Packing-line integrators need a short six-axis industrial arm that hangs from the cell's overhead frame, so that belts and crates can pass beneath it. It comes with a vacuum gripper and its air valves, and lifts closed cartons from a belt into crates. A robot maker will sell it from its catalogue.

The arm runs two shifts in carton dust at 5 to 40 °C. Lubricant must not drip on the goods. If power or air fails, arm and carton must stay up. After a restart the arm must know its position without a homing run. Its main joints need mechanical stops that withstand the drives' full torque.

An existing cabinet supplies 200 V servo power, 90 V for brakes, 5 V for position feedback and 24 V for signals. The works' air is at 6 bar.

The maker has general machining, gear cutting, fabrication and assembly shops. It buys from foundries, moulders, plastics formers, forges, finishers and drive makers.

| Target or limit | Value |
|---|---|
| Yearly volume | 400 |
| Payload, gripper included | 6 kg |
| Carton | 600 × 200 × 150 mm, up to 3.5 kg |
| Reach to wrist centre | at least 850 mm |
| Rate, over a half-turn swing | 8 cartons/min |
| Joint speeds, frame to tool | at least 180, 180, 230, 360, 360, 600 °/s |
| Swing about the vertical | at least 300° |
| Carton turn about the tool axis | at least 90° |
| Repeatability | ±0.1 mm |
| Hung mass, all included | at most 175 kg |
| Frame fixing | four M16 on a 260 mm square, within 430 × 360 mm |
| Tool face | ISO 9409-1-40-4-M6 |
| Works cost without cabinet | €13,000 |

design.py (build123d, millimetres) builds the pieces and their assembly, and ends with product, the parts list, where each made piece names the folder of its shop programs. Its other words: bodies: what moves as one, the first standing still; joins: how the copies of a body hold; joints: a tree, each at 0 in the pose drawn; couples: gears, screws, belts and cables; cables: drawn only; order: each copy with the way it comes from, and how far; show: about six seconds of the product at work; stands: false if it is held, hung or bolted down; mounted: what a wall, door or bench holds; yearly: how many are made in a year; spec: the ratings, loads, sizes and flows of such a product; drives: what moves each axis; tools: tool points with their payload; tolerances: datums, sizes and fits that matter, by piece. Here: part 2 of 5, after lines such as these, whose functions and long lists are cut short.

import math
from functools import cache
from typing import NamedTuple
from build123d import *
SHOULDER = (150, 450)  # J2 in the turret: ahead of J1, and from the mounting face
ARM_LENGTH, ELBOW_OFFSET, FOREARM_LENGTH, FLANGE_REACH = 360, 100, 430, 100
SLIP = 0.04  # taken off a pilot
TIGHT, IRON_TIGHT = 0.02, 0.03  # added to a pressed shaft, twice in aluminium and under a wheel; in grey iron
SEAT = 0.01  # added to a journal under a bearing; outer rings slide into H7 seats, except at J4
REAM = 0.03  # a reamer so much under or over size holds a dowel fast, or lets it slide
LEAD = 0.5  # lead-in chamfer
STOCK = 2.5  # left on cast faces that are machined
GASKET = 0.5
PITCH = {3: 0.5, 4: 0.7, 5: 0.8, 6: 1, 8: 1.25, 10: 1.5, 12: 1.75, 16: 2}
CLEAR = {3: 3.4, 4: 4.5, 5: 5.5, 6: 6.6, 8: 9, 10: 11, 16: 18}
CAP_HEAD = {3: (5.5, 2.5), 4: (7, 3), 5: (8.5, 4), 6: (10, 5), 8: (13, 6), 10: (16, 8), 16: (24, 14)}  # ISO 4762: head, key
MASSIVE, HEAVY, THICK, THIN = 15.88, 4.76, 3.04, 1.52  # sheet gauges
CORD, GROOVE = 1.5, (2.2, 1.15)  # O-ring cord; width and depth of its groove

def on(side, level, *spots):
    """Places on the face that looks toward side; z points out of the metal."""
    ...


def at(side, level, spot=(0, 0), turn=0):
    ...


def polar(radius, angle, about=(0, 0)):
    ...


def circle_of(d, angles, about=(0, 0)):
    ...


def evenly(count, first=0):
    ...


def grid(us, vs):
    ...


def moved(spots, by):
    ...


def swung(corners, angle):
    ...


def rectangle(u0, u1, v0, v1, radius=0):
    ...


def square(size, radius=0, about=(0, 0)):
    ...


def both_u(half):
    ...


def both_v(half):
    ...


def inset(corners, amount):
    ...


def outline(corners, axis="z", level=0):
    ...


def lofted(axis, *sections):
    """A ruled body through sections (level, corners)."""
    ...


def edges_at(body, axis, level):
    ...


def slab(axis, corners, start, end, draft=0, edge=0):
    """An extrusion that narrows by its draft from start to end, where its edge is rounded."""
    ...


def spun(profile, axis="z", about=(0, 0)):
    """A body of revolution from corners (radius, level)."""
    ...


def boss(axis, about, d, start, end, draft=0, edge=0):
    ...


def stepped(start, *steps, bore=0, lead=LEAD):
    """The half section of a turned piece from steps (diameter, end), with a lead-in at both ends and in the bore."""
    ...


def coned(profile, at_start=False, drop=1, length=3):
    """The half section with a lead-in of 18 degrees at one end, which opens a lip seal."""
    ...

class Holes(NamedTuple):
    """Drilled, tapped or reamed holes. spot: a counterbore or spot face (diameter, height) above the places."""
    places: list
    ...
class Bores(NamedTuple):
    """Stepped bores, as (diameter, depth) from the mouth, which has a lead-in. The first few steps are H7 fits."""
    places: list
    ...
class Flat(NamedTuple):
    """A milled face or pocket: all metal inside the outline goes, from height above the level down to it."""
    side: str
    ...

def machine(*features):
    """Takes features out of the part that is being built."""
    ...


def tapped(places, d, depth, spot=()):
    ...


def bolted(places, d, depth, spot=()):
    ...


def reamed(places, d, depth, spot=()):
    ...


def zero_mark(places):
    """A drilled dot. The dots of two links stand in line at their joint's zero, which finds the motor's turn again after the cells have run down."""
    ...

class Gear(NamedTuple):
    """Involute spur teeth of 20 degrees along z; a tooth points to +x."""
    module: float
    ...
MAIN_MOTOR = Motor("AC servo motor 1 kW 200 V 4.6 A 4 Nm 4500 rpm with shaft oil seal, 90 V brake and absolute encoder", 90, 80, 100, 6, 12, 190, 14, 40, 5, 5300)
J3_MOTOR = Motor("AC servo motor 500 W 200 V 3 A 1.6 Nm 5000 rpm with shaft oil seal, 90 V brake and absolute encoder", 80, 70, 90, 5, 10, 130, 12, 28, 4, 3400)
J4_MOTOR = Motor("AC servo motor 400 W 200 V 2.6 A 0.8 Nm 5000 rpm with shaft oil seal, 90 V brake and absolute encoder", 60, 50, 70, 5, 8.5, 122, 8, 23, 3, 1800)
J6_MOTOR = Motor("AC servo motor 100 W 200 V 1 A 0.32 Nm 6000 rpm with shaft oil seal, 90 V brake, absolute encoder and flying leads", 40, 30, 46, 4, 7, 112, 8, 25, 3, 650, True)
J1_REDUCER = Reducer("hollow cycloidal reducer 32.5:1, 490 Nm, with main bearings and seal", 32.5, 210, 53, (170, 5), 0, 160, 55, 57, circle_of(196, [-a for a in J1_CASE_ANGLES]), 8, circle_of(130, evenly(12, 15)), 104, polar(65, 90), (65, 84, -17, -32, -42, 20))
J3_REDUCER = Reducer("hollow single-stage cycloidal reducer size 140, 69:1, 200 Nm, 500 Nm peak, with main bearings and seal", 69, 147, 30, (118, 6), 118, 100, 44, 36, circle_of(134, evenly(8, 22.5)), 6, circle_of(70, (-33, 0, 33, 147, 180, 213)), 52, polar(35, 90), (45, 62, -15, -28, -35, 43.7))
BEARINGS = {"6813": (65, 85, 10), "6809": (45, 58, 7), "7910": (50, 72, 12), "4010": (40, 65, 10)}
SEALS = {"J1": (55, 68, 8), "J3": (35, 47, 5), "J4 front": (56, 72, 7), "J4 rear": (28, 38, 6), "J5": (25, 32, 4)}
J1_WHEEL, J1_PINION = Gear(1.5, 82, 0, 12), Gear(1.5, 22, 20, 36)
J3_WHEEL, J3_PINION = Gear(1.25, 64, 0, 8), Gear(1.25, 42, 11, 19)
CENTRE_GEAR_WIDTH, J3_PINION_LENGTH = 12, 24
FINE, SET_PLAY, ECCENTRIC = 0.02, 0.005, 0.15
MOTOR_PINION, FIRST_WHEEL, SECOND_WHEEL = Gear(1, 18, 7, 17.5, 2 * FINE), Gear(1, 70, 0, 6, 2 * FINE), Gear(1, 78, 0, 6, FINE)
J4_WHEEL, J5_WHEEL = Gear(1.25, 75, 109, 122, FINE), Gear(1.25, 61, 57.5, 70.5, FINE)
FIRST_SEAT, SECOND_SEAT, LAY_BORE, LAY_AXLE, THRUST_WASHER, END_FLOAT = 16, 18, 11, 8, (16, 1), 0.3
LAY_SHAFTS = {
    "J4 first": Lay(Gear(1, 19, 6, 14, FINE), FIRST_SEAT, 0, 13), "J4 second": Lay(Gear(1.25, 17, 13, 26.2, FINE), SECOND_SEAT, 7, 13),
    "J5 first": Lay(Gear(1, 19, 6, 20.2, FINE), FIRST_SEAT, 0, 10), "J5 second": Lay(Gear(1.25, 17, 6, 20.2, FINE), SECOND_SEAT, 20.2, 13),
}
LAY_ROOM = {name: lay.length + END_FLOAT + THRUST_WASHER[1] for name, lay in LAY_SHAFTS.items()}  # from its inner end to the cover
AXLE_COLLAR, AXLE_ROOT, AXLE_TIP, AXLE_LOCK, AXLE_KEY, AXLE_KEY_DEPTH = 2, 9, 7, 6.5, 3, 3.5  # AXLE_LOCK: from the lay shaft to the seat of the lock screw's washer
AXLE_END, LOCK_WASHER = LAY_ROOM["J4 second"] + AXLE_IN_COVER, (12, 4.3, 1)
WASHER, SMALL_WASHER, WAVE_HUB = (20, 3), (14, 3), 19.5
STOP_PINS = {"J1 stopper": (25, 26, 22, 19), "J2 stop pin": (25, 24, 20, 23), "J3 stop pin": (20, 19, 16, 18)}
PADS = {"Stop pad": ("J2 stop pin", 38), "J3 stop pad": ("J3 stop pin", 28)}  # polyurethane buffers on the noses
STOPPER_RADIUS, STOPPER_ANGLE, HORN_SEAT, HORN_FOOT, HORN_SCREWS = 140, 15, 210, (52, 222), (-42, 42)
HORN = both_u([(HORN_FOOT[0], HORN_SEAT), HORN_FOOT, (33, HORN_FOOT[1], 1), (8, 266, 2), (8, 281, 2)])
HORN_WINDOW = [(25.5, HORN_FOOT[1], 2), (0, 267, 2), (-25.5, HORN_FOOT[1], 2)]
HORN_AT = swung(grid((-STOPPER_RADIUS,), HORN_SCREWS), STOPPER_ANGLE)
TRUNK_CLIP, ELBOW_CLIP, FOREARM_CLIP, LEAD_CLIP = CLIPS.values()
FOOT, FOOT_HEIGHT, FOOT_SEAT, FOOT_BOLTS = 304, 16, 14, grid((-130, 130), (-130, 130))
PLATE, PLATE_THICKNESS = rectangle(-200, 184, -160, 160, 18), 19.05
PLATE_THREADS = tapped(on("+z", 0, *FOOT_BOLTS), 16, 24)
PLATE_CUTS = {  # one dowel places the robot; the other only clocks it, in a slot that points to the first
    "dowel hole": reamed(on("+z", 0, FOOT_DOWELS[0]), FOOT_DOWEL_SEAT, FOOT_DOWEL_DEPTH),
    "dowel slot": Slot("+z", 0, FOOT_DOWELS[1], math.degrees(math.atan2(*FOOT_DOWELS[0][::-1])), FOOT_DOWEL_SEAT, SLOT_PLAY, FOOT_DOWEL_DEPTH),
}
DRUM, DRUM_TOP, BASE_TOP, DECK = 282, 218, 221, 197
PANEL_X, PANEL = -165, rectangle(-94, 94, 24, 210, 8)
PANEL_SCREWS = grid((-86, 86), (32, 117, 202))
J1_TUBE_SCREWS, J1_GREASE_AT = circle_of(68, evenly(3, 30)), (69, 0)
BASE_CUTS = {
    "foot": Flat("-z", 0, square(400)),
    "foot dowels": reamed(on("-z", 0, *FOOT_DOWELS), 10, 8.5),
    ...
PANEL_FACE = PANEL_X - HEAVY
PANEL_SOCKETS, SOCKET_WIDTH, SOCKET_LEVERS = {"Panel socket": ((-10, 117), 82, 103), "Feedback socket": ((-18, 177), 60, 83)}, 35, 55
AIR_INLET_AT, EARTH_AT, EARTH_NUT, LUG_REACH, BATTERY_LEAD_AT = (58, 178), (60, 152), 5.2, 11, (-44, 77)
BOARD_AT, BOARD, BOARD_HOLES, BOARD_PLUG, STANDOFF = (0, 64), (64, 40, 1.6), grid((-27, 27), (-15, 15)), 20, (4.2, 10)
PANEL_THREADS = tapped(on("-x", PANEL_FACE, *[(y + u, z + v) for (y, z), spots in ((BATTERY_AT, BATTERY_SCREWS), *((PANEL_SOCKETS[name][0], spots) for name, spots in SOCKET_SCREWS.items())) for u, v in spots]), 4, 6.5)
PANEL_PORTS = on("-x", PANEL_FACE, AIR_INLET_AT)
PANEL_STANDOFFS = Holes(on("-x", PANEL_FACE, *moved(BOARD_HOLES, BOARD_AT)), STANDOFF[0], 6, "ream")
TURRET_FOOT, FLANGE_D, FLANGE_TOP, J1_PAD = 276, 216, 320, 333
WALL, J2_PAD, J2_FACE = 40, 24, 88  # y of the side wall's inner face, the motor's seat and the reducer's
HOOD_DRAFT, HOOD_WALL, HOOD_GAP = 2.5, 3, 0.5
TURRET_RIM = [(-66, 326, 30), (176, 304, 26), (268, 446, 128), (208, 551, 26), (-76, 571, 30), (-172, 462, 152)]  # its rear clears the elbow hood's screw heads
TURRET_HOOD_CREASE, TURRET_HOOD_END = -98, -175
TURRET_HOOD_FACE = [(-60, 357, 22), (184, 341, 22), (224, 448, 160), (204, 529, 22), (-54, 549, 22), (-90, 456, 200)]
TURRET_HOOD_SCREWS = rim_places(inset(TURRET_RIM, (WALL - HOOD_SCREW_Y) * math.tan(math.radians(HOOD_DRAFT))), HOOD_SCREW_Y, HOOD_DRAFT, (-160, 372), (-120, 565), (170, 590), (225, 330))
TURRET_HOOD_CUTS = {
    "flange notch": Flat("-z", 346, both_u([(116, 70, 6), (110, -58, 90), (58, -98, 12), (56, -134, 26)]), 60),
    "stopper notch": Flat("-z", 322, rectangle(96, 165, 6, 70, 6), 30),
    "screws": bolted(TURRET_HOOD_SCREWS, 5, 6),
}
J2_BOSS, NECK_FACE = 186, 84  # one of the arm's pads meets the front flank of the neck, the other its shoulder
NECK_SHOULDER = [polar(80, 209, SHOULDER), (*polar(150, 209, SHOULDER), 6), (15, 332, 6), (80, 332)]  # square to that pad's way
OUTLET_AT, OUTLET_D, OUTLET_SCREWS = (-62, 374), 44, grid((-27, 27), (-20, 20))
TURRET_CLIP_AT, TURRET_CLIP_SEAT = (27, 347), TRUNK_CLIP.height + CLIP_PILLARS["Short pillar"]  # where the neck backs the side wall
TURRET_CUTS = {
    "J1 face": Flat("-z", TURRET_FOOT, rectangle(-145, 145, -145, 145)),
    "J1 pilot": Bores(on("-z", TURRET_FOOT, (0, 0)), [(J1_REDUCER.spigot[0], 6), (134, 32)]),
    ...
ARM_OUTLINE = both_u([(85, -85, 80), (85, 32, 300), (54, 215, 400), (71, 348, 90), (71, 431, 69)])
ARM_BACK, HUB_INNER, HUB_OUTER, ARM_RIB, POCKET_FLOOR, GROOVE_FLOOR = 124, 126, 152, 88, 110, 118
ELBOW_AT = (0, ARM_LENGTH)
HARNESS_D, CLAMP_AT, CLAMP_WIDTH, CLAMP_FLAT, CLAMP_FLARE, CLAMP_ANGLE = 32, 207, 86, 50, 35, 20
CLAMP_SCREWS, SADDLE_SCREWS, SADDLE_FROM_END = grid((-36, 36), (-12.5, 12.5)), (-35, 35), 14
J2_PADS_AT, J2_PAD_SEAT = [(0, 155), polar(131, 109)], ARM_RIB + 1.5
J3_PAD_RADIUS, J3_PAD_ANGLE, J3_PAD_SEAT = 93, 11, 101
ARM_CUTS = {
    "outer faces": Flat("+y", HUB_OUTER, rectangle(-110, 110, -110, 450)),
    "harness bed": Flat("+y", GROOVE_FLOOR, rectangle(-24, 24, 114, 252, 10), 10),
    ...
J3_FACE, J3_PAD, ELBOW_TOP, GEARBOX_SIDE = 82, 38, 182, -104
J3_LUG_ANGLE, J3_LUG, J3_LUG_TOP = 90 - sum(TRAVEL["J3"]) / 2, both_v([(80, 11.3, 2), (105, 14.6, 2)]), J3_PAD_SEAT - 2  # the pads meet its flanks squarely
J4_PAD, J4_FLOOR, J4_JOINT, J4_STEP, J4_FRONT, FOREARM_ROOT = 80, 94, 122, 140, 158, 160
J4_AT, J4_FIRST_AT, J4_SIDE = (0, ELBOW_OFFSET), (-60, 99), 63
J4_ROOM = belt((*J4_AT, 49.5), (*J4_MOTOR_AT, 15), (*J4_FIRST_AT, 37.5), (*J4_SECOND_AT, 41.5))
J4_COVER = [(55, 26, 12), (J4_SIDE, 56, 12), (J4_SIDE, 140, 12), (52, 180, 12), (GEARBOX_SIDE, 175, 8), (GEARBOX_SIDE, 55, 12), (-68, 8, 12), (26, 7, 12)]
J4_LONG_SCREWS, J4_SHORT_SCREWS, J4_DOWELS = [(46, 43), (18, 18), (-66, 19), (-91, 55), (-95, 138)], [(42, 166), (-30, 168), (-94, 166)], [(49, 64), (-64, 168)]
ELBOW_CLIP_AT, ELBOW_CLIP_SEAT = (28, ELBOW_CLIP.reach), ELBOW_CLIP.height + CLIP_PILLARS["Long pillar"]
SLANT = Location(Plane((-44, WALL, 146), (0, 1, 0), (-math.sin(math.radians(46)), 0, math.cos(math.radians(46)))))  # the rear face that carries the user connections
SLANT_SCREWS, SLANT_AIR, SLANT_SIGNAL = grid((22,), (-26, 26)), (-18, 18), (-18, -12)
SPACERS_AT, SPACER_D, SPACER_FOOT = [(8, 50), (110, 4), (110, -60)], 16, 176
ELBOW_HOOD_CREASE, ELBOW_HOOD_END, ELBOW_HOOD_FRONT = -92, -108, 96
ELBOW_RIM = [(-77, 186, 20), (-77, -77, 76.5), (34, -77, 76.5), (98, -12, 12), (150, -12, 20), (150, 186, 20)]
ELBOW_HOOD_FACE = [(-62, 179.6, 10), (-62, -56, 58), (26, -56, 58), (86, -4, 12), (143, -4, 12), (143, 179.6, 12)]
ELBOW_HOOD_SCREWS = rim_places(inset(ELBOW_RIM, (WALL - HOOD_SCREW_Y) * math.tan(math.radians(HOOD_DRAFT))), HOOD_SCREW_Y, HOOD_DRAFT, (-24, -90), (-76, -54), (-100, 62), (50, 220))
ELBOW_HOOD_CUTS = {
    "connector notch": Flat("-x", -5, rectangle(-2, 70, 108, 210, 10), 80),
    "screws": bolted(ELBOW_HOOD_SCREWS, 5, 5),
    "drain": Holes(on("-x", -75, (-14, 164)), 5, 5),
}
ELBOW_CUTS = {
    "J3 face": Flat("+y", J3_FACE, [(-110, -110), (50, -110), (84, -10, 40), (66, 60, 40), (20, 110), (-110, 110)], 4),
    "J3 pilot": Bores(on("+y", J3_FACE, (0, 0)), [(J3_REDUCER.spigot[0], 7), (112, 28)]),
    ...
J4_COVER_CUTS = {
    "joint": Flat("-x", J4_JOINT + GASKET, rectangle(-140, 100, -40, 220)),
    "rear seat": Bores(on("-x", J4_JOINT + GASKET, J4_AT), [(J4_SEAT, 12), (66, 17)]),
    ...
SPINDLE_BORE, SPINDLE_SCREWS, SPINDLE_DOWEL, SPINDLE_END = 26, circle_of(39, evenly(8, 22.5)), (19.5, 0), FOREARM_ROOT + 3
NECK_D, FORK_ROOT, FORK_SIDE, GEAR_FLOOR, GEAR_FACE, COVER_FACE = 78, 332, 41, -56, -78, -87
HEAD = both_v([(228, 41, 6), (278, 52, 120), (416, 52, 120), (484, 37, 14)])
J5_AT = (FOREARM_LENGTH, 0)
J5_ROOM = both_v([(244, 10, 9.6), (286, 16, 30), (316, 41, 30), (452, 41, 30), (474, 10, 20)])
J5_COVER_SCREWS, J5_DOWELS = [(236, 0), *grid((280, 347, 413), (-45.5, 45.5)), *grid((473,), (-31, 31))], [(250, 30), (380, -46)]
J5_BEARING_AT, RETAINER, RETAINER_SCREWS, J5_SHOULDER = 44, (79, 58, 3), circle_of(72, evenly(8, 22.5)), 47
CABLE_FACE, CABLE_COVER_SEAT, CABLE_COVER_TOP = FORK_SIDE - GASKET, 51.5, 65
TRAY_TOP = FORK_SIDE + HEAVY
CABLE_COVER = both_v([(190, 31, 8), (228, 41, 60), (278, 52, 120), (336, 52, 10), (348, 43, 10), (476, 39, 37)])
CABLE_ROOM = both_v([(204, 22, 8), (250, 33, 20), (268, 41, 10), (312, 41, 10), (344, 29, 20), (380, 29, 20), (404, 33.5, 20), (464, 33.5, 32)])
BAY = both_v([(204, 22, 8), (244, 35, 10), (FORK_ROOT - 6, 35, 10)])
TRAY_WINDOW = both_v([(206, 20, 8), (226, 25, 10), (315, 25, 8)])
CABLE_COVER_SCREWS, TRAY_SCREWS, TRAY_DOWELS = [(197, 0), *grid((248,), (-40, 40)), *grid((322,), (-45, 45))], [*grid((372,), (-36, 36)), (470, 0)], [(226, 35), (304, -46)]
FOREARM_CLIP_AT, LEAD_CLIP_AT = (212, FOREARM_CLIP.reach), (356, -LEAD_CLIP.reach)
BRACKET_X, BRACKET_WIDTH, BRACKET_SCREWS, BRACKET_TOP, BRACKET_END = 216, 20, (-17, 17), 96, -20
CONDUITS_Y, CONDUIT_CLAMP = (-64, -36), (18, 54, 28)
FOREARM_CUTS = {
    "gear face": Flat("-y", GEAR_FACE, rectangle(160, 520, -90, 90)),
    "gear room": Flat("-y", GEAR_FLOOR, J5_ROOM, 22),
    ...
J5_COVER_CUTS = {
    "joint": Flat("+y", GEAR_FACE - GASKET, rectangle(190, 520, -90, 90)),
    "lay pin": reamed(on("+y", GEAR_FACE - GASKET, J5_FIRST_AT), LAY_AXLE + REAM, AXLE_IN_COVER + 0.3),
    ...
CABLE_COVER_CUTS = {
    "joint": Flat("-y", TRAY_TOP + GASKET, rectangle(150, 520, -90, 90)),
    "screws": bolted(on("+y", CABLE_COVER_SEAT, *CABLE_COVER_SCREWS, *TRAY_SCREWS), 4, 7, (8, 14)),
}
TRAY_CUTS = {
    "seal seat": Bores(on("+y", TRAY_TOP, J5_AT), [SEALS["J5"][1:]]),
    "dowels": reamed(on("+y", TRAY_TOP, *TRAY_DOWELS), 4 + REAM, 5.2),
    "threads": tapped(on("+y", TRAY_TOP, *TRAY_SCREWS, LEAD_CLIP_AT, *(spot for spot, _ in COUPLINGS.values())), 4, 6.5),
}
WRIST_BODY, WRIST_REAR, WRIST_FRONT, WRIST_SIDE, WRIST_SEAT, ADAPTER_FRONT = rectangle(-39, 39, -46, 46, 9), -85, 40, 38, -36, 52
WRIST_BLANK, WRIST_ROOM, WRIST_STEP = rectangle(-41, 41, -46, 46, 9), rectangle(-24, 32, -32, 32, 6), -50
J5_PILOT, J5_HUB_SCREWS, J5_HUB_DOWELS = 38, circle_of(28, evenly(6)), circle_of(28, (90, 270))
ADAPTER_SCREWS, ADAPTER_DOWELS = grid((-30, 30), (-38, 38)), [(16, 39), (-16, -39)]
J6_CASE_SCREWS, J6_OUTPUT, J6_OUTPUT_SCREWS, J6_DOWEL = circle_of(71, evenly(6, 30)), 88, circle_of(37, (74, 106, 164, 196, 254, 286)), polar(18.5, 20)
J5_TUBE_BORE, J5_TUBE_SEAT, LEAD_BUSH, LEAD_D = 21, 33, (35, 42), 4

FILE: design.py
WRIST_CUTS = {
    "front": Flat("+x", WRIST_FRONT, square(150)),
    "adapter screws": tapped(on("+x", WRIST_FRONT, *ADAPTER_SCREWS), 4, 11),
    "adapter dowels": reamed(on("+x", WRIST_FRONT, *ADAPTER_DOWELS), 4, 6),
    "gear side": Flat("-y", -WRIST_SIDE, square(240), 4),
    "J5 pilot": Bores(on("-y", -WRIST_SIDE, (0, 0)), [(J5_PILOT, WRIST_SIDE + WRIST_SEAT)]),
    "J5 screws": tapped(on("-y", WRIST_SEAT, *J5_HUB_SCREWS), 5, 14.5),
    "J5 dowels": reamed(on("-y", WRIST_SEAT, *J5_HUB_DOWELS), 5, 8),
    "cable side": Flat("+y", WRIST_SIDE, square(240), 4),
    "tube seat": Bores(on("+y", WRIST_SIDE, (0, 0)), [(SEALS["J5"][0], WRIST_SIDE - J5_TUBE_SEAT), (J5_TUBE_BORE, 8)]),
    "zero mark": zero_mark(on("+z", 45.3, (0, -27))),
}
ADAPTER_CUTS = {
    "pilots": Bores(on("+x", ADAPTER_FRONT, (0, 0)), [(48, 3), (J6_MOTOR.pilot, 13)], 2),  # reducer and motor, bored in line
    "reducer screws": tapped(on("+x", ADAPTER_FRONT, *J6_CASE_SCREWS), 4, 8.5),
    "screws": bolted(on("+x", ADAPTER_FRONT - 4.5, *ADAPTER_SCREWS), 4, 9, (8, 5)),
    "motor mouth": Bores(on("-x", WRIST_FRONT, (0, 0)), [(J6_MOTOR.pilot, 0.6)], 0),
    "motor screws": tapped(on("-x", WRIST_FRONT, *J6_MOTOR.holes()), 4, 6.5),
    "dowels": reamed(on("-x", WRIST_FRONT, *ADAPTER_DOWELS), 4 + REAM, 6),
    "zero mark": zero_mark(on("+x", ADAPTER_FRONT, (0, -42.7))),  # the tool flange's dowel points to it
}
# Tool flange to ISO 9409-1-40-4-M6
FLANGE_THICKNESS, TOOL_SCREWS, TOOL_DOWEL = FLANGE_REACH - J6_OUTPUT, circle_of(40, evenly(4, 45)), (20, 0)
FLANGE_CUTS = {
    "screws": bolted(on("+z", -4.5, *J6_OUTPUT_SCREWS), 4, 9, (8, 5)),
    "tool threads": tapped(on("+z", 0, *TOOL_SCREWS), 6, 14),
    "dowel": Holes(on("+z", 0, TOOL_DOWEL), 6, 6, "ream"),
    "reducer dowel": reamed(on("-z", -FLANGE_THICKNESS, J6_DOWEL), 4, 5.5),
}

# ---------------------------------------------------------------- gripper and valve box
STEM_FLANGE, STEM_LENGTH, BAR, CUP_PITCH, CUP_D = 6, 42, (470, 30, 20), 210, 84
BAR_SECTION = both_u([(15, 0, 1), (15, 6, 0.5), (10, 6, 1), (10, 14, 1), (15, 14, 0.5), (15, BAR[2], 1)])
CUPS_AT, EJECTOR, EJECTOR_SCREWS = (-CUP_PITCH, 0, CUP_PITCH), (-52, 18, 28, 24), (-44, -18)
CUP_HEAD = 30  # the head of its fitting, over which a cup is buttoned
BAR_SCREWS, BAR_DOWELS = [(-7.5, 0), (7.5, 0)], [(0, -7), (0, 7)]
STEM_CUTS = {
    "screws": bolted(on("+z", STEM_FLANGE, *TOOL_SCREWS), 6, 7),  # low heads, so that a hex key fits under the bar
    "bar threads": tapped(on("+z", STEM_LENGTH, *BAR_SCREWS), 6, 14),
    "bar dowels": Holes(on("+z", STEM_LENGTH, *BAR_DOWELS), 4, 6, "ream"),
    "dowel": reamed(on("-z", 0, TOOL_DOWEL), 6 + REAM, 7),
}
EJECTORS_AT = [Pos(x, 0, STEM_LENGTH + BAR[2]) * Rot(0, 0, 180 * (x < 0)) for x in CUPS_AT]  # the end ones lie inboard of their cups
BAR_CUTS = {
    "stem screws": bolted(on("+z", STEM_LENGTH + BAR[2] - 7, *BAR_SCREWS), 6, 14, (11, 8)),
    "dowels": reamed(on("-z", STEM_LENGTH, *BAR_DOWELS), 4 + REAM, 4.5),
    "ejector threads": tapped([p * Pos(x, 0) for p in EJECTORS_AT for x in EJECTOR_SCREWS], 4, 12),
}
VALVE_BOX, BOX_FLOOR, BOX_HEIGHT, BOX_GASKET, LID_HEIGHT = (-22, 182, -76, 64), 220, 60, 5, 12
BOX_TOP = BOX_FLOOR + BOX_HEIGHT + BOX_GASKET + LID_HEIGHT
PILLARS_AT, VALVES_AT, VALVE_SCREWS = grid((-2, 162), (-58, 20)), (62, -22), grid((-26, 26), (-40, 40))
GLANDS_AT, BOX_PORT_Z, CONDUIT_D = (-5, 35), BOX_FLOOR + 24, 21
BOX_INLETS_AT, REGULATOR_AT, REGULATOR_SCREWS = (-30, 2), (44, BOX_FLOOR + 28), (-14, 14)


# ================================================================ castings
def hood_lugs(rim, screws):
    """Lugs on a side wall that fit inside a hood, one under each of its screws."""
    inside = slab("y", inset(rim, HOOD_WALL + 0.1), WALL, WALL - 15, HOOD_DRAFT)
    return [inside & lofted("y", *[(level, [((p * Pos(u * half, 0, w)).position.X, (p * Pos(u * half, 0, w)).position.Z) for u, w in ((-1, 2), (1, 2), (1, -deep), (-1, -deep))]) for level, half, deep in ((WALL, 12, 12), (WALL - 16, 11, 11))]) for p in screws]


def base_core():
    """The room inside the drum and the connector box, and the hole in the deck, as cast."""
    room = spun([(0, -STOCK), (133, -STOCK), (127, DECK + 1, 8), (80, DECK + 1), (78, DECK - STOCK), (0, DECK - STOCK)]) & slab("z", rectangle(-150, 150, -118, 118), -STOCK, DRUM_TOP, 1.7)
    return room + slab("z", rectangle(PANEL_X + 10, -80, -80, 80, 14), -STOCK, DECK - 3, 1.2, 6) + boss("z", (0, 0), 48, DECK - 5, BASE_TOP + STOCK, 2)


@cache
def base_casting(cored=True):
    """Parted at the foot."""
    with BuildPart() as part:
        add(slab("z", square(FOOT, 14), -STOCK, FOOT_HEIGHT, 1.5, 3))
        revolve(outline([(0, 8), (148.5, 8), (148.5, FOOT_HEIGHT), (DRUM / 2, FOOT_HEIGHT, 7), (DRUM / 2 - 3.5, DRUM_TOP, 3), (91, DRUM_TOP), (89, BASE_TOP + STOCK), (0, BASE_TOP + STOCK)], "y"), Axis.Z)
        add(slab("z", rectangle(PANEL_X - 6, -60, -102, 102, 6), -STOCK, DRUM_TOP - 1, 1, 3))  # connector box
        if cored:
            add(base_core(), mode=Mode.SUBTRACT)
    return part.part


def turret_core():
    """The J1 gear room as cast."""
    return spun([(0, TURRET_FOOT - 8), (64, TURRET_FOOT - 8), (63, TURRET_FOOT + 29, 5), (0, TURRET_FOOT + 29)])


@cache
def turret_casting(cored=True):
    """Parted at the inner face of its side wall."""
    with BuildPart() as part:
        with BuildSketch(Plane.XY.offset(TURRET_FOOT - 10)):  # flange, widest at the parting
            Circle(FLANGE_D / 2)
            Polygon((107.4, -11), (113, WALL), (84, 67), (-84, 67), (-113, WALL), (-107.4, -11), align=None)
            Polygon((-88, -62), (-52, -111), (-40, -62), align=None)  # blend into the motor boss
        extrude(amount=60)
        add(slab("x", [(WALL, TURRET_FOOT - 5), (112, TURRET_FOOT - 3.5), (112, FLANGE_TOP), (WALL, FLANGE_TOP + 1.5), (-112, FLANGE_TOP - 1.2), (-112, TURRET_FOOT - 2.3)], -120, 120), mode=Mode.INTERSECT)
        cheek = slab("z", [(24, WALL), (119, WALL), (117, NECK_FACE - 1), (24, 105)], TURRET_FOOT, J1_PAD)  # the flange runs out into the neck, clear of the base's horn
        add(cheek & slab("x", [(WALL, 283), (112, 284.5), (112, FLANGE_TOP), (WALL, FLANGE_TOP + 1.5)], 0, 120))
        add(slab("z", both_u([(57, WALL), (53, -131, 24)]), 280, 345) & slab("x", [(WALL, 286), (WALL, J1_PAD + 4.8), (-135, J1_PAD + 1.7), (-135, 289)], -60, 60))  # J1 motor boss
        add(slab("y", TURRET_RIM, WALL, WALL + 8, 3, 2))  # side wall
        add(boss("y", moved(OUTLET_SCREWS, OUTLET_AT)[0], 15, WALL, WALL + 8, 3))  # ear under the outlet plate's corner
        neck = [(-72, 310, 4), (100, 286, 4), (168, 286, 10), (232, 390, 14), (150, 450, 14), (40, 338, 14), (-72, 338, 4)]
        add(slab("y", neck, WALL, WALL + 7, 3))
        add(slab("y", [(62, 300, 8), *neck[1:5], (64, 426, 8)], WALL, NECK_FACE, 3, 4))
        add(slab("y", NECK_SHOULDER, WALL, NECK_FACE - 2, 1.5, 2))
        add(slab("y", rectangle(108, 162, 286, 319, 5), WALL, 9, 2, 3))  # stopper boss
        add(boss("y", TURRET_CLIP_AT, 18, WALL, TURRET_CLIP_SEAT, 5))
        for end in (62, -12):  # rear lug
            add(lofted("y", (WALL, rectangle(-138, -96, 300, 319, 4)), (end, rectangle(-106, -80, 301, 318, 4))))
        add(boss("y", SHOULDER, J2_BOSS, WALL, J2_FACE + STOCK, 1.5))
        add(boss("y", SHOULDER, 160, WALL, J2_PAD - STOCK, 8))
        add(hood_lugs(TURRET_RIM, TURRET_HOOD_SCREWS))
        add(boss("y", SHOULDER, 133, J2_FACE + 5, WALL + 2, 3, 8), mode=Mode.SUBTRACT)  # J2 gear room
        if cored:
            add(turret_core(), mode=Mode.SUBTRACT)
    return part.part


@cache
def upper_arm_casting():
    """An open channel with a groove in its back for the harness; parted behind the hubs."""
    with BuildPart() as part:
        add(slab("y", ARM_OUTLINE, ARM_BACK, ARM_RIB, 4, 3))
        for hub, cone in (((0, 0), [(89, ARM_BACK), (105, ARM_RIB - 2)]), (ELBOW_AT, [(75, ARM_BACK), (102, 101), (134, ARM_RIB - 2)])):  # room for the reducers
            add(spun([(0, ARM_RIB - 2), (0, ARM_BACK), *cone], "y", hub), mode=Mode.SUBTRACT)
        add(slab("y", both_u([(52, 110, 18), (40, 215, 300), (44, 290, 16)]), ARM_RIB - 2, POCKET_FLOOR, 4, 6), mode=Mode.SUBTRACT)
        back = lofted("y", (ARM_BACK, ARM_OUTLINE), (141, inset(ARM_OUTLINE, 0.6)), (149, inset(ARM_OUTLINE, 17)))
        add(back.fillet(5, edges_at(back, "y", 141) + edges_at(back, "y", 149)))
        add(lofted("y", (150, rectangle(-34, 34, 82, 302, 14)), (ARM_BACK + 4, rectangle(-31, 31, 104, 278, 12)), (ARM_BACK + 0.5, rectangle(-28, 28, 110, 272, 9))), mode=Mode.SUBTRACT)
        add([slab("y", rectangle(x - 11, x + 11, CLAMP_AT - 23, CLAMP_AT + 23, 9), ARM_BACK - 6, HUB_OUTER + STOCK, 1.5) for x in (-36, 36)])
        add([boss("y", hub, d, 140, HUB_OUTER + STOCK, 8) for hub, d in (((0, 0), 128), (ELBOW_AT, 96))])
        add([boss("y", hub, d, ARM_BACK, HUB_INNER - 5, 10) for hub, d in (((0, 0), 136), (ELBOW_AT, 112))])
        add([boss("y", spot, 52, 117, ARM_RIB, 2) for spot in (*J2_PADS_AT, (-21, 140))])  # holds the J2 pins
        add(slab("y", rectangle(-44, 44, 248, 292, 12), ARM_BACK, J3_PAD_SEAT - 1, 3) - spun([(0, ARM_BACK), (75, ARM_BACK), (77, ARM_RIB), (0, ARM_RIB)], "y", ELBOW_AT))  # holds the J3 pins
        add(boss("y", (0, 0), 82, HUB_OUTER + 4, 141, 10, 4), mode=Mode.SUBTRACT)
    return part.part


@cache
def elbow_housing_casting():
    """J3 wall and J4 gearbox in one; parted at the wall's inner face."""
    def gearbox(y, chin, edge=0):
        lean = (WALL - y) * math.tan(math.radians(1))
        low, top, front = -8.8 + 2.5 * lean + edge, ELBOW_TOP + 0.8 - 2.5 * lean - edge / 2, J4_JOINT + 5 - lean
        return y, [(76 + lean, low), (ELBOW_HOOD_FRONT, low), (112, chin), (front, chin + 1), (front, top), (76 + lean, top)]

    rear = [(-14, ELBOW_TOP + 0.8, 8), (-76, 116, 8), (-76, -76, 75.5), (33, -76, 75.5)]
    with BuildPart() as part:
        add(lofted("y", gearbox(WALL, 5), gearbox(-67, 7), gearbox(ELBOW_HOOD_CREASE, 38), gearbox(GEARBOX_SIDE, 53, 4)))
        add(slab("y", [*rear, (97, -9, 6), (J4_JOINT + 5, 6, 3), (J4_JOINT + 5, ELBOW_TOP + 0.8, 3)], WALL, 57, 2, 2))
        add(slab("y", [*rear, (84, -22, 40), (76, 40, 60), (36, 124, 20), (36, ELBOW_TOP + 0.8, 16)], WALL, 80, 2, 4))
        add(boss("y", (0, 0), 149, 70, J3_FACE + STOCK, 2))
        add(slab("y", swung(rectangle(60, 108, -22, 22, 6), J3_LUG_ANGLE), WALL, 80, 2, 3))  # buttress of the stop lug
        add(slab("y", swung(J3_LUG, J3_LUG_ANGLE), 76, J3_LUG_TOP, 1.5, 1))
        add(lofted("y", (52, rectangle(97, J4_JOINT + 4.4, 20, 178, 3)), (J4_SIDE + 0.5, rectangle(100, J4_JOINT + 3.8, 56, 140, 3))))  # bulge of the gearbox
        add(slab("y", rectangle(-43, 43, -33, 110, 16), WALL, J3_PAD - STOCK, 5))
        add(slab("y", rectangle(ELBOW_CLIP_SEAT, 84, ELBOW_CLIP.reach - 11.5, ELBOW_CLIP.reach + 11.5, 2), WALL, 18, 1.2))  # pad for the harness clip
        add(hood_lugs(ELBOW_RIM, ELBOW_HOOD_SCREWS))
        add(boss("y", (0, 0), 107, J3_FACE + 5, J3_FACE - 25, 3, 5), mode=Mode.SUBTRACT)  # J3 gear room
    return part.part


@cache
def j4_cover_casting():
    with BuildPart() as part:
        add(slab("x", J4_COVER, J4_JOINT + GASKET - STOCK, J4_STEP + 1.5, 2, 3))
        add(slab("x", [*J4_COVER[:3], (59, 154, 6), (GEARBOX_SIDE, 150, 12), *J4_COVER[5:]], J4_JOINT + GASKET - STOCK, J4_FRONT + STOCK, 2, 4))
        add(slab("z", [(J4_STEP, J4_SIDE + 1), (J4_FRONT + 5, 52), (J4_FRONT + 5, J4_SIDE + 1)], 0, ELBOW_TOP), mode=Mode.SUBTRACT)
        add(boss("x", J4_AT, 63, J4_FRONT + 5, J4_JOINT - 5, 2), mode=Mode.SUBTRACT)
    return part.part


def forearm_core():
    """The hollow neck and the motor bay, as cast."""
    bay = slab("y", rectangle(238, FORK_ROOT - 6, -35, 35, 10), 0, -FORK_SIDE + 2, 0, 2) + slab("y", BAY, 0, FORK_SIDE + 6)
    return bay + spun([(0, 150), (10, 150), (10, 181), (31, 181, 8), (31, 250), (0, 250)], "x") - boss("y", FOREARM_CLIP_AT, 20, -40, -FOREARM_CLIP.height, 4)


@cache
def forearm_casting(cored=True):
    """Parted along its length, through the gear train."""
    plan = [(228, FORK_SIDE + 3.5), (FORK_ROOT, FORK_SIDE + 3.5, 4), (FORK_ROOT, -FORK_SIDE, 6), (484, -FORK_SIDE, 5), (484, GEAR_FACE - 3.5), (228, GEAR_FACE - 3.5)]
    flare = lambda side, half, r: [(side + math.copysign(1.2, side), 0), (side, half, r), (math.copysign(4, side), half, 3), (0, 0), (math.copysign(4, side), -half, 3), (side, -half, r)]
    with BuildPart() as part:
        add([slab("z", plan, 0, end, 1) for end in (-60, 60)])
        add(slab("y", [(x + (-1 if x < 300 else 1), *rest) for x, *rest in HEAD], -90, 60), mode=Mode.INTERSECT)
        add(boss("x", (0, 0), NECK_D, 150, 240) & slab("y", both_v([(FOREARM_ROOT - STOCK - 1, 0), (FOREARM_ROOT - STOCK, 45), (240, 45)]), -45, 45))
        add(lofted("x", (168, flare(-28, 18, 8)), (203, flare(GEAR_FACE - 2, 34, 8)), (231, flare(GEAR_FACE - 2, 40, 6))))
        add(lofted("x", (168, flare(28, 18, 8)), (188, flare(FORK_SIDE + 2, 31.5, 4)), (231, flare(FORK_SIDE + 2, 42, 4))))
        add([slab("y", [(FORK_ROOT - 9, 53 * side), (FORK_ROOT + 1, 53 * side), (FORK_ROOT + 1, 43 * side)], -34, 60) for side in (-1, 1)], mode=Mode.SUBTRACT)  # clears the tool at J5's limits
        if cored:
            add(forearm_core(), mode=Mode.SUBTRACT)
    return part.part


@cache
def j5_cover_casting():
    with BuildPart() as part:
        add(slab("y", HEAD, GEAR_FACE - GASKET + STOCK, COVER_FACE, 2, 1.5))
    return part.part


def cable_cover_core():
    return slab("y", CABLE_ROOM, TRAY_TOP + GASKET - STOCK, CABLE_COVER_TOP - 4, 2, 2)


@cache
def cable_cover_casting(cored=True):
    with BuildPart() as part:
        add(slab("y", CABLE_COVER, TRAY_TOP + GASKET - STOCK, CABLE_COVER_TOP, 2, 4))
        if cored:
            add(cable_cover_core(), mode=Mode.SUBTRACT)
    return part.part


def wrist_core():
    return slab("x", WRIST_ROOM, WRIST_FRONT + 5, WRIST_REAR + 7, 0.6, 3)


@cache
def wrist_housing_casting(cored=True):
    with BuildPart() as part:
        add(slab("x", WRIST_BLANK, WRIST_FRONT + STOCK, WRIST_STEP, 1, 2))
        add(slab("x", [(max(y, 0), z, r) for y, z, r in WRIST_BLANK], WRIST_FRONT + STOCK, WRIST_REAR, 1, 6))  # the rear stands higher on the cable side
        add(slab("x", inset(WRIST_BLANK, 2.5), WRIST_FRONT + STOCK, WRIST_REAR + 2, 1, 4))
        if cored:
            add(wrist_core(), mode=Mode.SUBTRACT)
    return part.part


def machined(casting, cuts):
    with BuildPart() as part:
        add(casting)
        machine(*cuts.values())
    return part.part


def make_base():
    return machined(base_casting(), BASE_CUTS)


def make_turret():
    return machined(turret_casting(), TURRET_CUTS)


def make_upper_arm():
    return machined(upper_arm_casting(), ARM_CUTS)


def make_elbow_housing():
    return machined(elbow_housing_casting(), ELBOW_CUTS)


def make_j4_cover():
    return machined(j4_cover_casting(), J4_COVER_CUTS)


def make_forearm():
    return machined(forearm_casting(), FOREARM_CUTS)


def make_j5_cover():
    return machined(j5_cover_casting(), J5_COVER_CUTS)


def make_cable_cover():
    return machined(cable_cover_casting(), CABLE_COVER_CUTS)


def make_wrist_housing():
    return machined(wrist_housing_casting(), WRIST_CUTS)


# ================================================================ hoods
def between(a, b, t):
    """The section that lies the share t of the way from section a to b."""
    return a[0] + t * (b[0] - a[0]), [tuple(p + t * (q - p) for p, q in zip(c, d)) for c, d in zip(a[1], b[1])]


def hood_body(rim, crease, face, end, wall, past):
    """A drafted band, a chamfer and a flat face, their creases rounded; with a wall, the room inside, which runs past the rim."""
    lean, depth = math.tan(math.radians(HOOD_DRAFT)), crease - end
    mouth = (WALL + past, inset(rim, wall - past * lean))
    knee = (crease + 0.45 * wall, inset(rim, (WALL - crease) * lean + wall))
    brow = between((end + 0.6 * wall, inset(face, 0.9 * wall)), knee, 0.4 * wall / depth)
    blend = lambda a, corner, b: [between(between(a, corner, t), between(corner, b, t), t) for t in (0, 0.3, 0.6, 1)]
    soft = 6 - 0.65 * wall
    return lofted("y", mouth, *blend(between(knee, mouth, soft / (WALL - crease)), knee, between(knee, brow, soft / depth)), *blend(between(brow, knee, soft / depth), brow, (brow[0], inset(brow[1], soft))))


def turret_hood_body(wall=0, past=-HOOD_GAP):
    return hood_body(TURRET_RIM, TURRET_HOOD_CREASE, TURRET_HOOD_FACE, TURRET_HOOD_END, wall, past)


def elbow_hood_body(wall=0, past=-HOOD_GAP):
    return hood_body(ELBOW_RIM, ELBOW_HOOD_CREASE, ELBOW_HOOD_FACE, ELBOW_HOOD_END, wall, past)


def make_turret_hood():
    with BuildPart() as part:
        add(turret_hood_body())
        add(turret_hood_body(HOOD_WALL, 2), mode=Mode.SUBTRACT)
        machine(*TURRET_HOOD_CUTS.values())
    return part.part


def make_elbow_hood():
    with BuildPart() as part:
        add(elbow_hood_body())
        add(elbow_hood_body(HOOD_WALL, 2), mode=Mode.SUBTRACT)
        split(bisect_by=Plane.YZ.offset(ELBOW_HOOD_FRONT), keep=Keep.BOTTOM)  # the gearbox closes its front
        machine(*ELBOW_HOOD_CUTS.values())
    return part.part


# ================================================================ gears and turned pieces
class Turned(NamedTuple):
    """A piece turned about z, with the teeth, keyway and holes that it gets afterwards."""
    profile: list
    gear: Gear = None
    keyway: tuple = ()  # width, and depth from the axis
    cuts: dict = {}


def keyway_for(motor):
    return motor.key, motor.shaft / 2 + {3: 1.4, 4: 1.8, 5: 2.3}[motor.key]  # DIN 6885


def gear_screws(reducer):
    return circle_of(reducer.sleeve[1], evenly(6))


def centre_gear(gear, reducer):
    hub = [(reducer.sleeve[1] + 12, CENTRE_GEAR_WIDTH)] * (gear.end < CENTRE_GEAR_WIDTH)
    return Turned(stepped(0, (gear.tip, gear.end), *hub, bore=reducer.sleeve[0] + 4), gear, cuts={"screws": bolted(on("-z", 4.5, *gear_screws(reducer)), 4, 8, (8, 5))})


def keyed_pinion(gear, hub, motor, length=0):
    return Turned(stepped(0, (hub, gear.start), (gear.tip, gear.end), *[(hub, length)] * bool(length), bore=motor.shaft), gear, keyway_for(motor))


def plain_wheel(gear, bore):
    return Turned(stepped(0, (gear.tip, gear.end), bore=bore, lead=0.3), gear)


def lay_shaft(lay):
    """Teeth, the wheel's seat against them, and a relieved rest; the bore is the cages' raceway, honed once the wheel is on"""
    sizes = {lay.length: lay.seat - 1, lay.wheel_at: lay.seat - 1, lay.gear.start: lay.seat - 1, lay.gear.end: lay.gear.tip, lay.wheel_at + FIRST_WHEEL.end: lay.seat + 2 * TIGHT}
    return Turned(stepped(0, *[(sizes[end], end) for end in sorted(sizes) if end], bore=LAY_BORE, lead=0.3), lay.gear)


def stop_pin(spigot, depth, nose, height, tight):
    return Turned(stepped(-depth, (spigot + tight, 0), (nose, height), lead=1))


J4_BEARINGS_AT = (J4_JOINT + GASKET, J4_JOINT + GASKET + 16)
J4_COLLAR_AT, RACEWAY_END = J4_BEARINGS_AT[1] + BEARINGS["7910"][2], LAY_ROOM["J4 second"] - 0.2
TURNED = {
    "J1 centre gear": centre_gear(J1_WHEEL, J1_REDUCER),
    "J3 centre gear": centre_gear(J3_WHEEL, J3_REDUCER),
    "J1 pinion": keyed_pinion(J1_PINION, 26, MAIN_MOTOR),
    "J3 pinion": keyed_pinion(J3_PINION, 22, J3_MOTOR, J3_PINION_LENGTH),
    "Pinion washer": Turned(stepped(0, WASHER, bore=CLEAR[5], lead=0.3)),
    "Small washer": Turned(stepped(0, SMALL_WASHER, bore=CLEAR[3], lead=0.3)),
    "Motor pinion": keyed_pinion(MOTOR_PINION, 15, J4_MOTOR),
    "First wheel": plain_wheel(FIRST_WHEEL, FIRST_SEAT),
    "Second wheel": plain_wheel(SECOND_WHEEL, SECOND_SEAT),
    **{f"{name} shaft": lay_shaft(lay) for name, lay in LAY_SHAFTS.items()},

    "Eccentric axle": Turned(stepped(0.3 - AXLE_LOCK, (AXLE_ROOT - TIGHT, -AXLE_COLLAR), (THRUST_WASHER[0], 0), (LAY_AXLE + 0.5, RACEWAY_END), (AXLE_TIP - TIGHT, AXLE_END), lead=0.3),
                             cuts={"lock thread": tapped(on("-z", 0.3 - AXLE_LOCK, (0, 0)), 4, 8), "key hole": Holes(on("+z", AXLE_END, (0, 0)), AXLE_KEY, AXLE_KEY_DEPTH + 1)}),
    "J4 spindle": Turned(stepped(J4_WHEEL.start, (J4_WHEEL.tip, J4_WHEEL.end), (56, J4_BEARINGS_AT[0]), (50 + SEAT, J4_COLLAR_AT), (50 - SLIP, SPINDLE_END), bore=SPINDLE_BORE), J4_WHEEL,
                         cuts={"screws": bolted(on("-z", J4_WHEEL.start + 10, *SPINDLE_SCREWS), 5, 45, (9.5, 11)), "dowel": reamed(on("+z", SPINDLE_END, SPINDLE_DOWEL), 4 + REAM, 6)}),
    "J4 collar": Turned(coned(stepped(J4_COLLAR_AT, (SEALS["J4 front"][0], FOREARM_ROOT), bore=50))),
    "J5 output gear": Turned(stepped(-WRIST_SEAT, (J5_PILOT - SLIP, WRIST_SIDE + 0.5), (40 - SLIP, J5_BEARING_AT), (40 + SEAT, J5_BEARING_AT + BEARINGS["4010"][2]), (J5_SHOULDER, J5_WHEEL.start), (J5_WHEEL.tip, J5_WHEEL.end)), J5_WHEEL,
                             cuts={"screws": bolted(on("+z", J5_WHEEL.end - 6, *J5_HUB_SCREWS), 5, 30, (9, 7)), "dowels": reamed(on("-z", -WRIST_SEAT, *J5_HUB_DOWELS), 5 + REAM, 8)}),
    "J5 collar": Turned(stepped(WRIST_SIDE, (J5_SHOULDER, J5_BEARING_AT), bore=40, lead=0.3)),
    "J5 retainer": Turned(stepped(J5_BEARING_AT - RETAINER[2], (RETAINER[0], J5_BEARING_AT), bore=RETAINER[1], lead=0.3), cuts={"screws": bolted(on("-z", J5_BEARING_AT - RETAINER[2], *RETAINER_SCREWS), 3, 4)}),
    # The guard tubes and the J4 collar are hardened and ground where the seals run
    "J1 guard tube": Turned(coned(stepped(DECK - 4, (80, DECK), (SEALS["J1"][0] - SLIP, J1_PAD + 3), bore=49), drop=1.5, length=4.5), cuts={"screws": bolted(on("-z", DECK - 4, *J1_TUBE_SCREWS), 4, 5)}),
    "J3 guard tube": Turned(coned(stepped(J3_PAD - 2, (SEALS["J3"][0] - SLIP, HUB_INNER), (SEALS["J3"][0] + 2 * TIGHT, HUB_OUTER), (44, HUB_OUTER + 2), bore=30), True)),
    "J4 guard tube": Turned(coned(stepped(J4_PAD - 2, (SEALS["J4 rear"][0], J4_WHEEL.start), (SPINDLE_BORE + 2 * TIGHT, J4_WHEEL.start + 14), bore=22), True, 1.5, 4.5)),
    "J5 guard tube": Turned(coned(stepped(J5_TUBE_SEAT, (SEALS["J5"][0] + 2 * TIGHT, TRAY_TOP + 1.5), bore=J5_TUBE_BORE))),
    **{name: stop_pin(*sizes, 2 * TIGHT if name in dict(PADS.values()) else IRON_TIGHT) for name, sizes in STOP_PINS.items()},
    "Tool flange": Turned([*stepped(-FLANGE_THICKNESS, (50 - SLIP, 0))[:-2], (13, 0), (12.5, -LEAD), (12.5, -5), (5, -5), (5, LEAD - FLANGE_THICKNESS), (5 + LEAD, -FLANGE_THICKNESS)], cuts=FLANGE_CUTS),
    "Tool stem": Turned(stepped(-4, (25 - SLIP, 0), (56, STEM_FLANGE), (28, STEM_LENGTH)), cuts=STEM_CUTS),
    "Box spacer": Turned(stepped(SPACER_FOOT, (SPACER_D, BOX_FLOOR), bore=CLEAR[6])),
}


def turned(name):
    piece = TURNED[name]
    with BuildPart() as part:
        revolve(outline(piece.profile, "y"), Axis.Z)
        if piece.gear:
            with BuildSketch(Plane.XY.offset(piece.gear.start)):
                Circle(piece.gear.tip / 2 + 1)
                add(piece.gear._replace(start=0).face(), mode=Mode.SUBTRACT)
            extrude(amount=piece.gear.end - piece.gear.start, mode=Mode.SUBTRACT)
        if piece.keyway:
            add(slab("z", rectangle(0, piece.keyway[1], -piece.keyway[0] / 2, piece.keyway[0] / 2), 0, max(z for _, z in piece.profile)), mode=Mode.SUBTRACT)
        machine(*piece.cuts.values())
    return part.part


def make_j1_centre_gear():
    return turned("J1 centre gear")


def make_j3_centre_gear():
    return turned("J3 centre gear")


def make_j1_pinion():
    return turned("J1 pinion")


def make_j3_pinion():
    return turned("J3 pinion")


def make_pinion_washer():
    return turned("Pinion washer")


def make_small_washer():
    return turned("Small washer")


def make_motor_pinion():
    return turned("Motor pinion")


def make_first_wheel():
    return turned("First wheel")


def make_second_wheel():
    return turned("Second wheel")


def make_j4_first_shaft():
    return turned("J4 first shaft")


def make_j4_second_shaft():
    return turned("J4 second shaft")


def make_j5_first_shaft():
    return turned("J5 first shaft")


def make_j5_second_shaft():
    return turned("J5 second shaft")


def make_eccentric_axle():
    with BuildPart() as part:
        add(turned("Eccentric axle"))
        with BuildSketch():  # the raceway is ground off centre
            Circle(LAY_AXLE)
            with Locations((ECCENTRIC, 0)):
                Circle(LAY_AXLE / 2, mode=Mode.SUBTRACT)
        extrude(amount=RACEWAY_END, mode=Mode.SUBTRACT)
        add(hexagon(AXLE_KEY, AXLE_END - AXLE_KEY_DEPTH, AXLE_END), mode=Mode.SUBTRACT)
    return part.part


def make_j4_spindle():
    return turned("J4 spindle")


def make_j4_collar():
    return turned("J4 collar")


def make_j5_output_gear():
    return turned("J5 output gear")


def make_j5_collar():
    return turned("J5 collar")


def make_j5_retainer():
    return turned("J5 retainer")


def make_j1_guard_tube():
    return turned("J1 guard tube")


def make_j3_guard_tube():
    return turned("J3 guard tube")


def make_j4_guard_tube():
    return turned("J4 guard tube")


def make_j5_guard_tube():
    return turned("J5 guard tube")


def make_j1_stopper():
    return turned("J1 stopper")


def make_j2_stop_pin():
    return turned("J2 stop pin")


def make_j3_stop_pin():
    return turned("J3 stop pin")


def make_tool_flange():
    return turned("Tool flange")


def make_tool_stem():
    return turned("Tool stem")


def make_box_spacer():
    return turned("Box spacer")


# ================================================================ milled and sawn pieces, board
def make_j6_adapter():
    with BuildPart() as part:
        extrude(outline(WRIST_BODY, "x", WRIST_FRONT), ADAPTER_FRONT - WRIST_FRONT, dir=(1, 0, 0))
        machine(*ADAPTER_CUTS.values())
    return part.part


def make_gripper_bar():
    with BuildPart() as part:
        extrude(outline([(y, STEM_LENGTH + z, r) for y, z, r in BAR_SECTION], "x"), BAR[0] / 2, both=True)
        machine(*BAR_CUTS.values())
    return part.part


def make_battery_board():
    with BuildPart() as part:
        with BuildSketch():
            Rectangle(*BOARD[:2])
            with Locations(*BOARD_HOLES):
                Circle(1.6, mode=Mode.SUBTRACT)
        extrude(amount=BOARD[2])
    return part.part


# ================================================================ pieces cut from sheet
class Flange(NamedTuple):
    """A leg that is folded up from the base, at a radius of one thickness. start: where its bend begins; heading: the way it leaves."""
    start: tuple
    heading: float
    width: float
    angle: float
    corners: list

    def root(self):
        return Pos(*self.start) * Rot(0, 0, self.heading - 90)

    def leg(self, thickness):
        return self.root() * Pos(0, 0, 2 * thickness) * Rot(self.angle, 0, 0) * Pos(0, 0, -2 * thickness)


class Sheet(NamedTuple):
    """The base lies on z = 0 of its frame. cuts are cut with the blank; drilled ones come after."""
    frame: Location
    thickness: float
    corners: list
    windows: list = []
    cuts: list = []
    flanges: list = []
    drilled: list = []

    def leg(self, k=0):
        return self.frame * self.flanges[k].leg(self.thickness)


def tray(frame, height, cuts):
    x, y = (VALVE_BOX[1] - VALVE_BOX[0]) / 2 - 2 * THIN, (VALVE_BOX[3] - VALVE_BOX[2]) / 2 - 2 * THIN
    wall = lambda half: both_u([(half - 1, 0), (half - 1, 1.5), (half + THIN - 0.2, 1.5), (half + THIN - 0.2, height - 2 * THIN)])
    return Sheet(frame, THIN, rectangle(-x, x, -y, y), [], cuts, [Flange(polar(out, heading), heading, 2 * half - 2, 90, wall(half)) for heading, out, half in ((0, x, y), (180, x, y), (90, y, x), (270, y, x))])


def through(places, d, thickness):
    return Holes(places, d, thickness + 0.5)


BOX_MIDDLE = ((VALVE_BOX[0] + VALVE_BOX[1]) / 2, (VALVE_BOX[2] + VALVE_BOX[3]) / 2)
BOX_RIM = rectangle(*VALVE_BOX)
BOX_GLANDS, BOX_INLETS = on("+x", VALVE_BOX[1], *grid(GLANDS_AT, (BOX_PORT_Z,))), on("-x", VALVE_BOX[0], *grid(BOX_INLETS_AT, (BOX_PORT_Z,)))
REGULATOR_HOLES = on("+x", VALVE_BOX[0] + THIN, *moved(grid((0,), REGULATOR_SCREWS), REGULATOR_AT))
REGULATOR_PORTS = on("+x", VALVE_BOX[0] + THIN, *moved(grid((-5.5, 5.5), (0,)), REGULATOR_AT))  # inlet and outlet, in its back
SLANT_PORTS = [SLANT * Pos(*spot, THIN) for spot in (SLANT_AIR, SLANT_SIGNAL)]
CLAMP = at("+y", HUB_OUTER, (0, CLAMP_AT))
FLARES = [Flange(polar(CLAMP_FLAT / 2, heading), heading, CLAMP_WIDTH, CLAMP_ANGLE, both_u([(CLAMP_WIDTH / 2, 0), (CLAMP_WIDTH / 2, CLAMP_FLARE - 6, 3), (CLAMP_WIDTH / 2 - 6, CLAMP_FLARE, 3)])) for heading in (90, 270)]
SADDLES = [CLAMP * flare.leg(THICK) * Pos(0, CLAMP_FLARE - SADDLE_FROM_END) for flare in FLARES]
SADDLE_HOLES = [p * Pos(x, 0, THICK) for p in SADDLES for x in SADDLE_SCREWS]
HORN_HOLES = bolted(on("+z", HORN_FOOT[1], *HORN_AT), 10, 13)
CONDUIT_CLAMP_AT = at("+z", BRACKET_TOP, (BRACKET_X, sum(CONDUITS_Y) / 2))
SHEETS = {
    "Ceiling plate": Sheet(Pos(0, 0, -PLATE_THICKNESS), PLATE_THICKNESS, PLATE, drilled=[PLATE_THREADS]),
    "Stop horn": Sheet(Rot(0, 0, STOPPER_ANGLE) * at("+x", -STOPPER_RADIUS - MASSIVE / 2), MASSIVE, HORN, [HORN_WINDOW], drilled=[HORN_HOLES]),
    "Connector panel": Sheet(at("+x", PANEL_FACE), HEAVY, PANEL, [moved(rectangle(-length / 2, length / 2, -SOCKET_WIDTH / 2, SOCKET_WIDTH / 2, 2), spot) for spot, length, _ in PANEL_SOCKETS.values()],
                             [through(on("-x", PANEL_FACE, *PANEL_SCREWS, EARTH_AT), CLEAR[6], HEAVY), through(on("-x", PANEL_FACE, BATTERY_LEAD_AT), 10, HEAVY), through(PANEL_PORTS, 12.5, HEAVY)], drilled=[PANEL_THREADS, PANEL_STANDOFFS]),
    "Outlet plate": Sheet(at("+y", WALL + 8, OUTLET_AT), THICK, rectangle(-35, 35, -28, 28, 6), cuts=[through(on("+y", WALL + 8 + THICK, OUTLET_AT), OUTLET_D - 2, THICK), through(on("+y", WALL + 8 + THICK, *moved(OUTLET_SCREWS, OUTLET_AT)), CLEAR[5], THICK)]),
    "Harness plate": Sheet(CLAMP, THICK, rectangle(-CLAMP_WIDTH / 2, CLAMP_WIDTH / 2, -CLAMP_FLAT / 2, CLAMP_FLAT / 2), [], [through([CLAMP * Pos(*s, THICK) for s in CLAMP_SCREWS], CLEAR[8], THICK), through(SADDLE_HOLES, CLEAR[4], THICK)], FLARES),
    "User port bracket": Sheet(SLANT, THIN, rectangle(-36, 34, -40, 40), [], [through([SLANT * Pos(*s, THIN) for s in SLANT_SCREWS], CLEAR[5], THIN), through(SLANT_PORTS, 12.5, THIN)], [Flange((-36, 0), 180, 80, 90, both_u([(40, 0), (40, 5), (8, 36, 8)]))]),
    "Conduit bracket": Sheet(at("+y", GEAR_FACE - HEAVY, (BRACKET_X, 0)), HEAVY, rectangle(-BRACKET_WIDTH / 2, BRACKET_WIDTH / 2, 2 * HEAVY - BRACKET_TOP, 34), [], [through(on("-y", GEAR_FACE - HEAVY, *grid((BRACKET_X,), BRACKET_SCREWS)), CLEAR[5], HEAVY)],
                             [Flange((0, 2 * HEAVY - BRACKET_TOP), 270, BRACKET_WIDTH, 90, both_u([(BRACKET_WIDTH / 2, 0), (BRACKET_WIDTH / 2, BRACKET_END - GEAR_FACE - HEAVY, 3)]))], [through([CONDUIT_CLAMP_AT], CLEAR[4], HEAVY)]),
    "Valve box": tray(Pos(*BOX_MIDDLE, BOX_FLOOR), BOX_HEIGHT, [through(on("-z", BOX_FLOOR, *spots), CLEAR[d], THIN) for d, spots in ((6, SPACERS_AT), (5, PILLARS_AT), (4, moved(VALVE_SCREWS, VALVES_AT)))] + [through(BOX_GLANDS, 20.5, THIN), through(BOX_INLETS, 12.5, THIN), through(REGULATOR_HOLES, CLEAR[4], THIN), through(REGULATOR_PORTS, 7.5, THIN)]),
    "Valve box lid": tray(at("-z", BOX_TOP, BOX_MIDDLE), LID_HEIGHT, [through(on("+z", BOX_TOP, *PILLARS_AT), CLEAR[5], THIN)]),
    "J4 gasket": Sheet(at("+x", J4_JOINT), GASKET, inset(J4_COVER, 0.3), [J4_ROOM], [through(on("+x", J4_JOINT + GASKET, *J4_LONG_SCREWS, *J4_SHORT_SCREWS, *J4_DOWELS), CLEAR[5], GASKET)]),
    "J5 gasket": Sheet(at("-y", GEAR_FACE), GASKET, inset(HEAD, 0.3), [J5_ROOM], [through(on("-y", GEAR_FACE - GASKET, *J5_COVER_SCREWS, *J5_DOWELS), CLEAR[4], GASKET)]),
    "Cable tray": Sheet(at("+y", FORK_SIDE), HEAVY, CABLE_COVER, [TRAY_WINDOW], [through(on("+y", TRAY_TOP, *CABLE_COVER_SCREWS), CLEAR[4], HEAVY), through(on("+y", TRAY_TOP, J5_AT), SEALS["J5"][0] + 3, HEAVY)]),
    "Tray gasket": Sheet(at("+y", CABLE_FACE), GASKET, inset([*CABLE_COVER[:3], *both_v([(FORK_ROOT - 8, 52), (FORK_ROOT, 44)]), *CABLE_COVER[-3:]], 0.3), [BAY], [through(on("+y", FORK_SIDE, *CABLE_COVER_SCREWS, *TRAY_DOWELS), CLEAR[4], GASKET)]),
    "Cable cover gasket": Sheet(at("+y", TRAY_TOP), GASKET, inset(CABLE_COVER, 0.3), [CABLE_ROOM], [through(on("+y", TRAY_TOP + GASKET, *CABLE_COVER_SCREWS, *TRAY_SCREWS), CLEAR[4], GASKET)]),
}


def from_sheet(name):
    sheet = SHEETS[name]
    t = sheet.thickness
    with BuildPart() as part:
        extrude(sheet.frame * outline(sheet.corners), t, dir=Plane(sheet.frame).z_dir)
        for window in sheet.windows:
            extrude(sheet.frame * outline(window), t, dir=Plane(sheet.frame).z_dir, mode=Mode.SUBTRACT)
        for k, flange in enumerate(sheet.flanges):
            root = sheet.frame * flange.root()
            revolve(root * outline(rectangle(-flange.width / 2, flange.width / 2, 0, t), "y"), Axis((root * Pos(0, 0, 2 * t)).position, Plane(root).x_dir), flange.angle)
            extrude(sheet.leg(k) * outline(flange.corners), t, dir=Plane(sheet.leg(k)).z_dir)
        machine(*sheet.cuts, *sheet.drilled)
    return part.part


def make_ceiling_plate():
    return machined(from_sheet("Ceiling plate"), PLATE_CUTS)


def make_stop_horn():
    return from_sheet("Stop horn")


def make_connector_panel():
    return from_sheet("Connector panel")


def make_outlet_plate():
    return from_sheet("Outlet plate")


def make_harness_plate():
    return from_sheet("Harness plate")


def make_user_port_bracket():
    return from_sheet("User port bracket")


def make_conduit_bracket():
    return from_sheet("Conduit bracket")


def make_valve_box():
    return from_sheet("Valve box")


def make_valve_box_lid():
    return from_sheet("Valve box lid")


def make_j4_gasket():
    return from_sheet("J4 gasket")


def make_j5_gasket():
    return from_sheet("J5 gasket")


def make_cable_tray():
    return machined(from_sheet("Cable tray"), TRAY_CUTS)


def make_tray_gasket():
    return from_sheet("Tray gasket")


def make_cable_cover_gasket():
    return from_sheet("Cable cover gasket")


# ================================================================ bought parts
def sleeve(d, bore, start, end):
    return spun(rectangle(bore / 2, d / 2, start, end))


def hexagon(across, start, end):
    return slab("z", circle_of(across / math.cos(math.radians(30)), evenly(6)), start, end)


def groove(bore, level=0, into=-1):
    return sleeve(bore + 2 * GROOVE[0], bore, level, level + into * GROOVE[1])


def bought(adds, takes=(), *features):
    """The outside of a bought part: its bodies, less its hollows and holes."""
    with BuildPart() as part:
        add(adds)
        for hollow in takes:
            add(hollow, mode=Mode.SUBTRACT)
        machine(*features)
    return part.part


def male(d, start, end, pitch=None):
    return [{"male": True, "d": d, "pitch": pitch or PITCH[d], "from": [0, 0, start], "to": [0, 0, end]}]


@cache
def screw(standard, d, length):
    shank = [(0, -length), (0.38 * d, -length), (d / 2, 0.12 * d - length), (d / 2, 0)]
    head, key = CAP_HEAD[d]
    if standard == "ISO4026":
        return bought([spun([*shank, (0, 0)])], [hexagon(d / 2, -0.4 * d, 0)])
    if standard == "ISO7380":
        return bought([spun([*shank, (0.95 * d, 0), (0.95 * d, 0.1 * d), (0.75 * d, 0.36 * d), (0.38 * d, 0.55 * d), (0, 0.55 * d)])], [hexagon(0.6 * d, 0.1 * d, d)])
    return bought([spun([*shank, (head / 2, 0), (head / 2, 0.9 * d), (0.45 * head, d), (0, d)])], [hexagon(key, 0.45 * d, d)])


def make_nut(d, across, height):
    return bought([hexagon(across, 0, height)], [sleeve(d, 0, 0, height)])


def make_ring(d, bore, height):
    return bought([sleeve(d, bore, 0, height)])
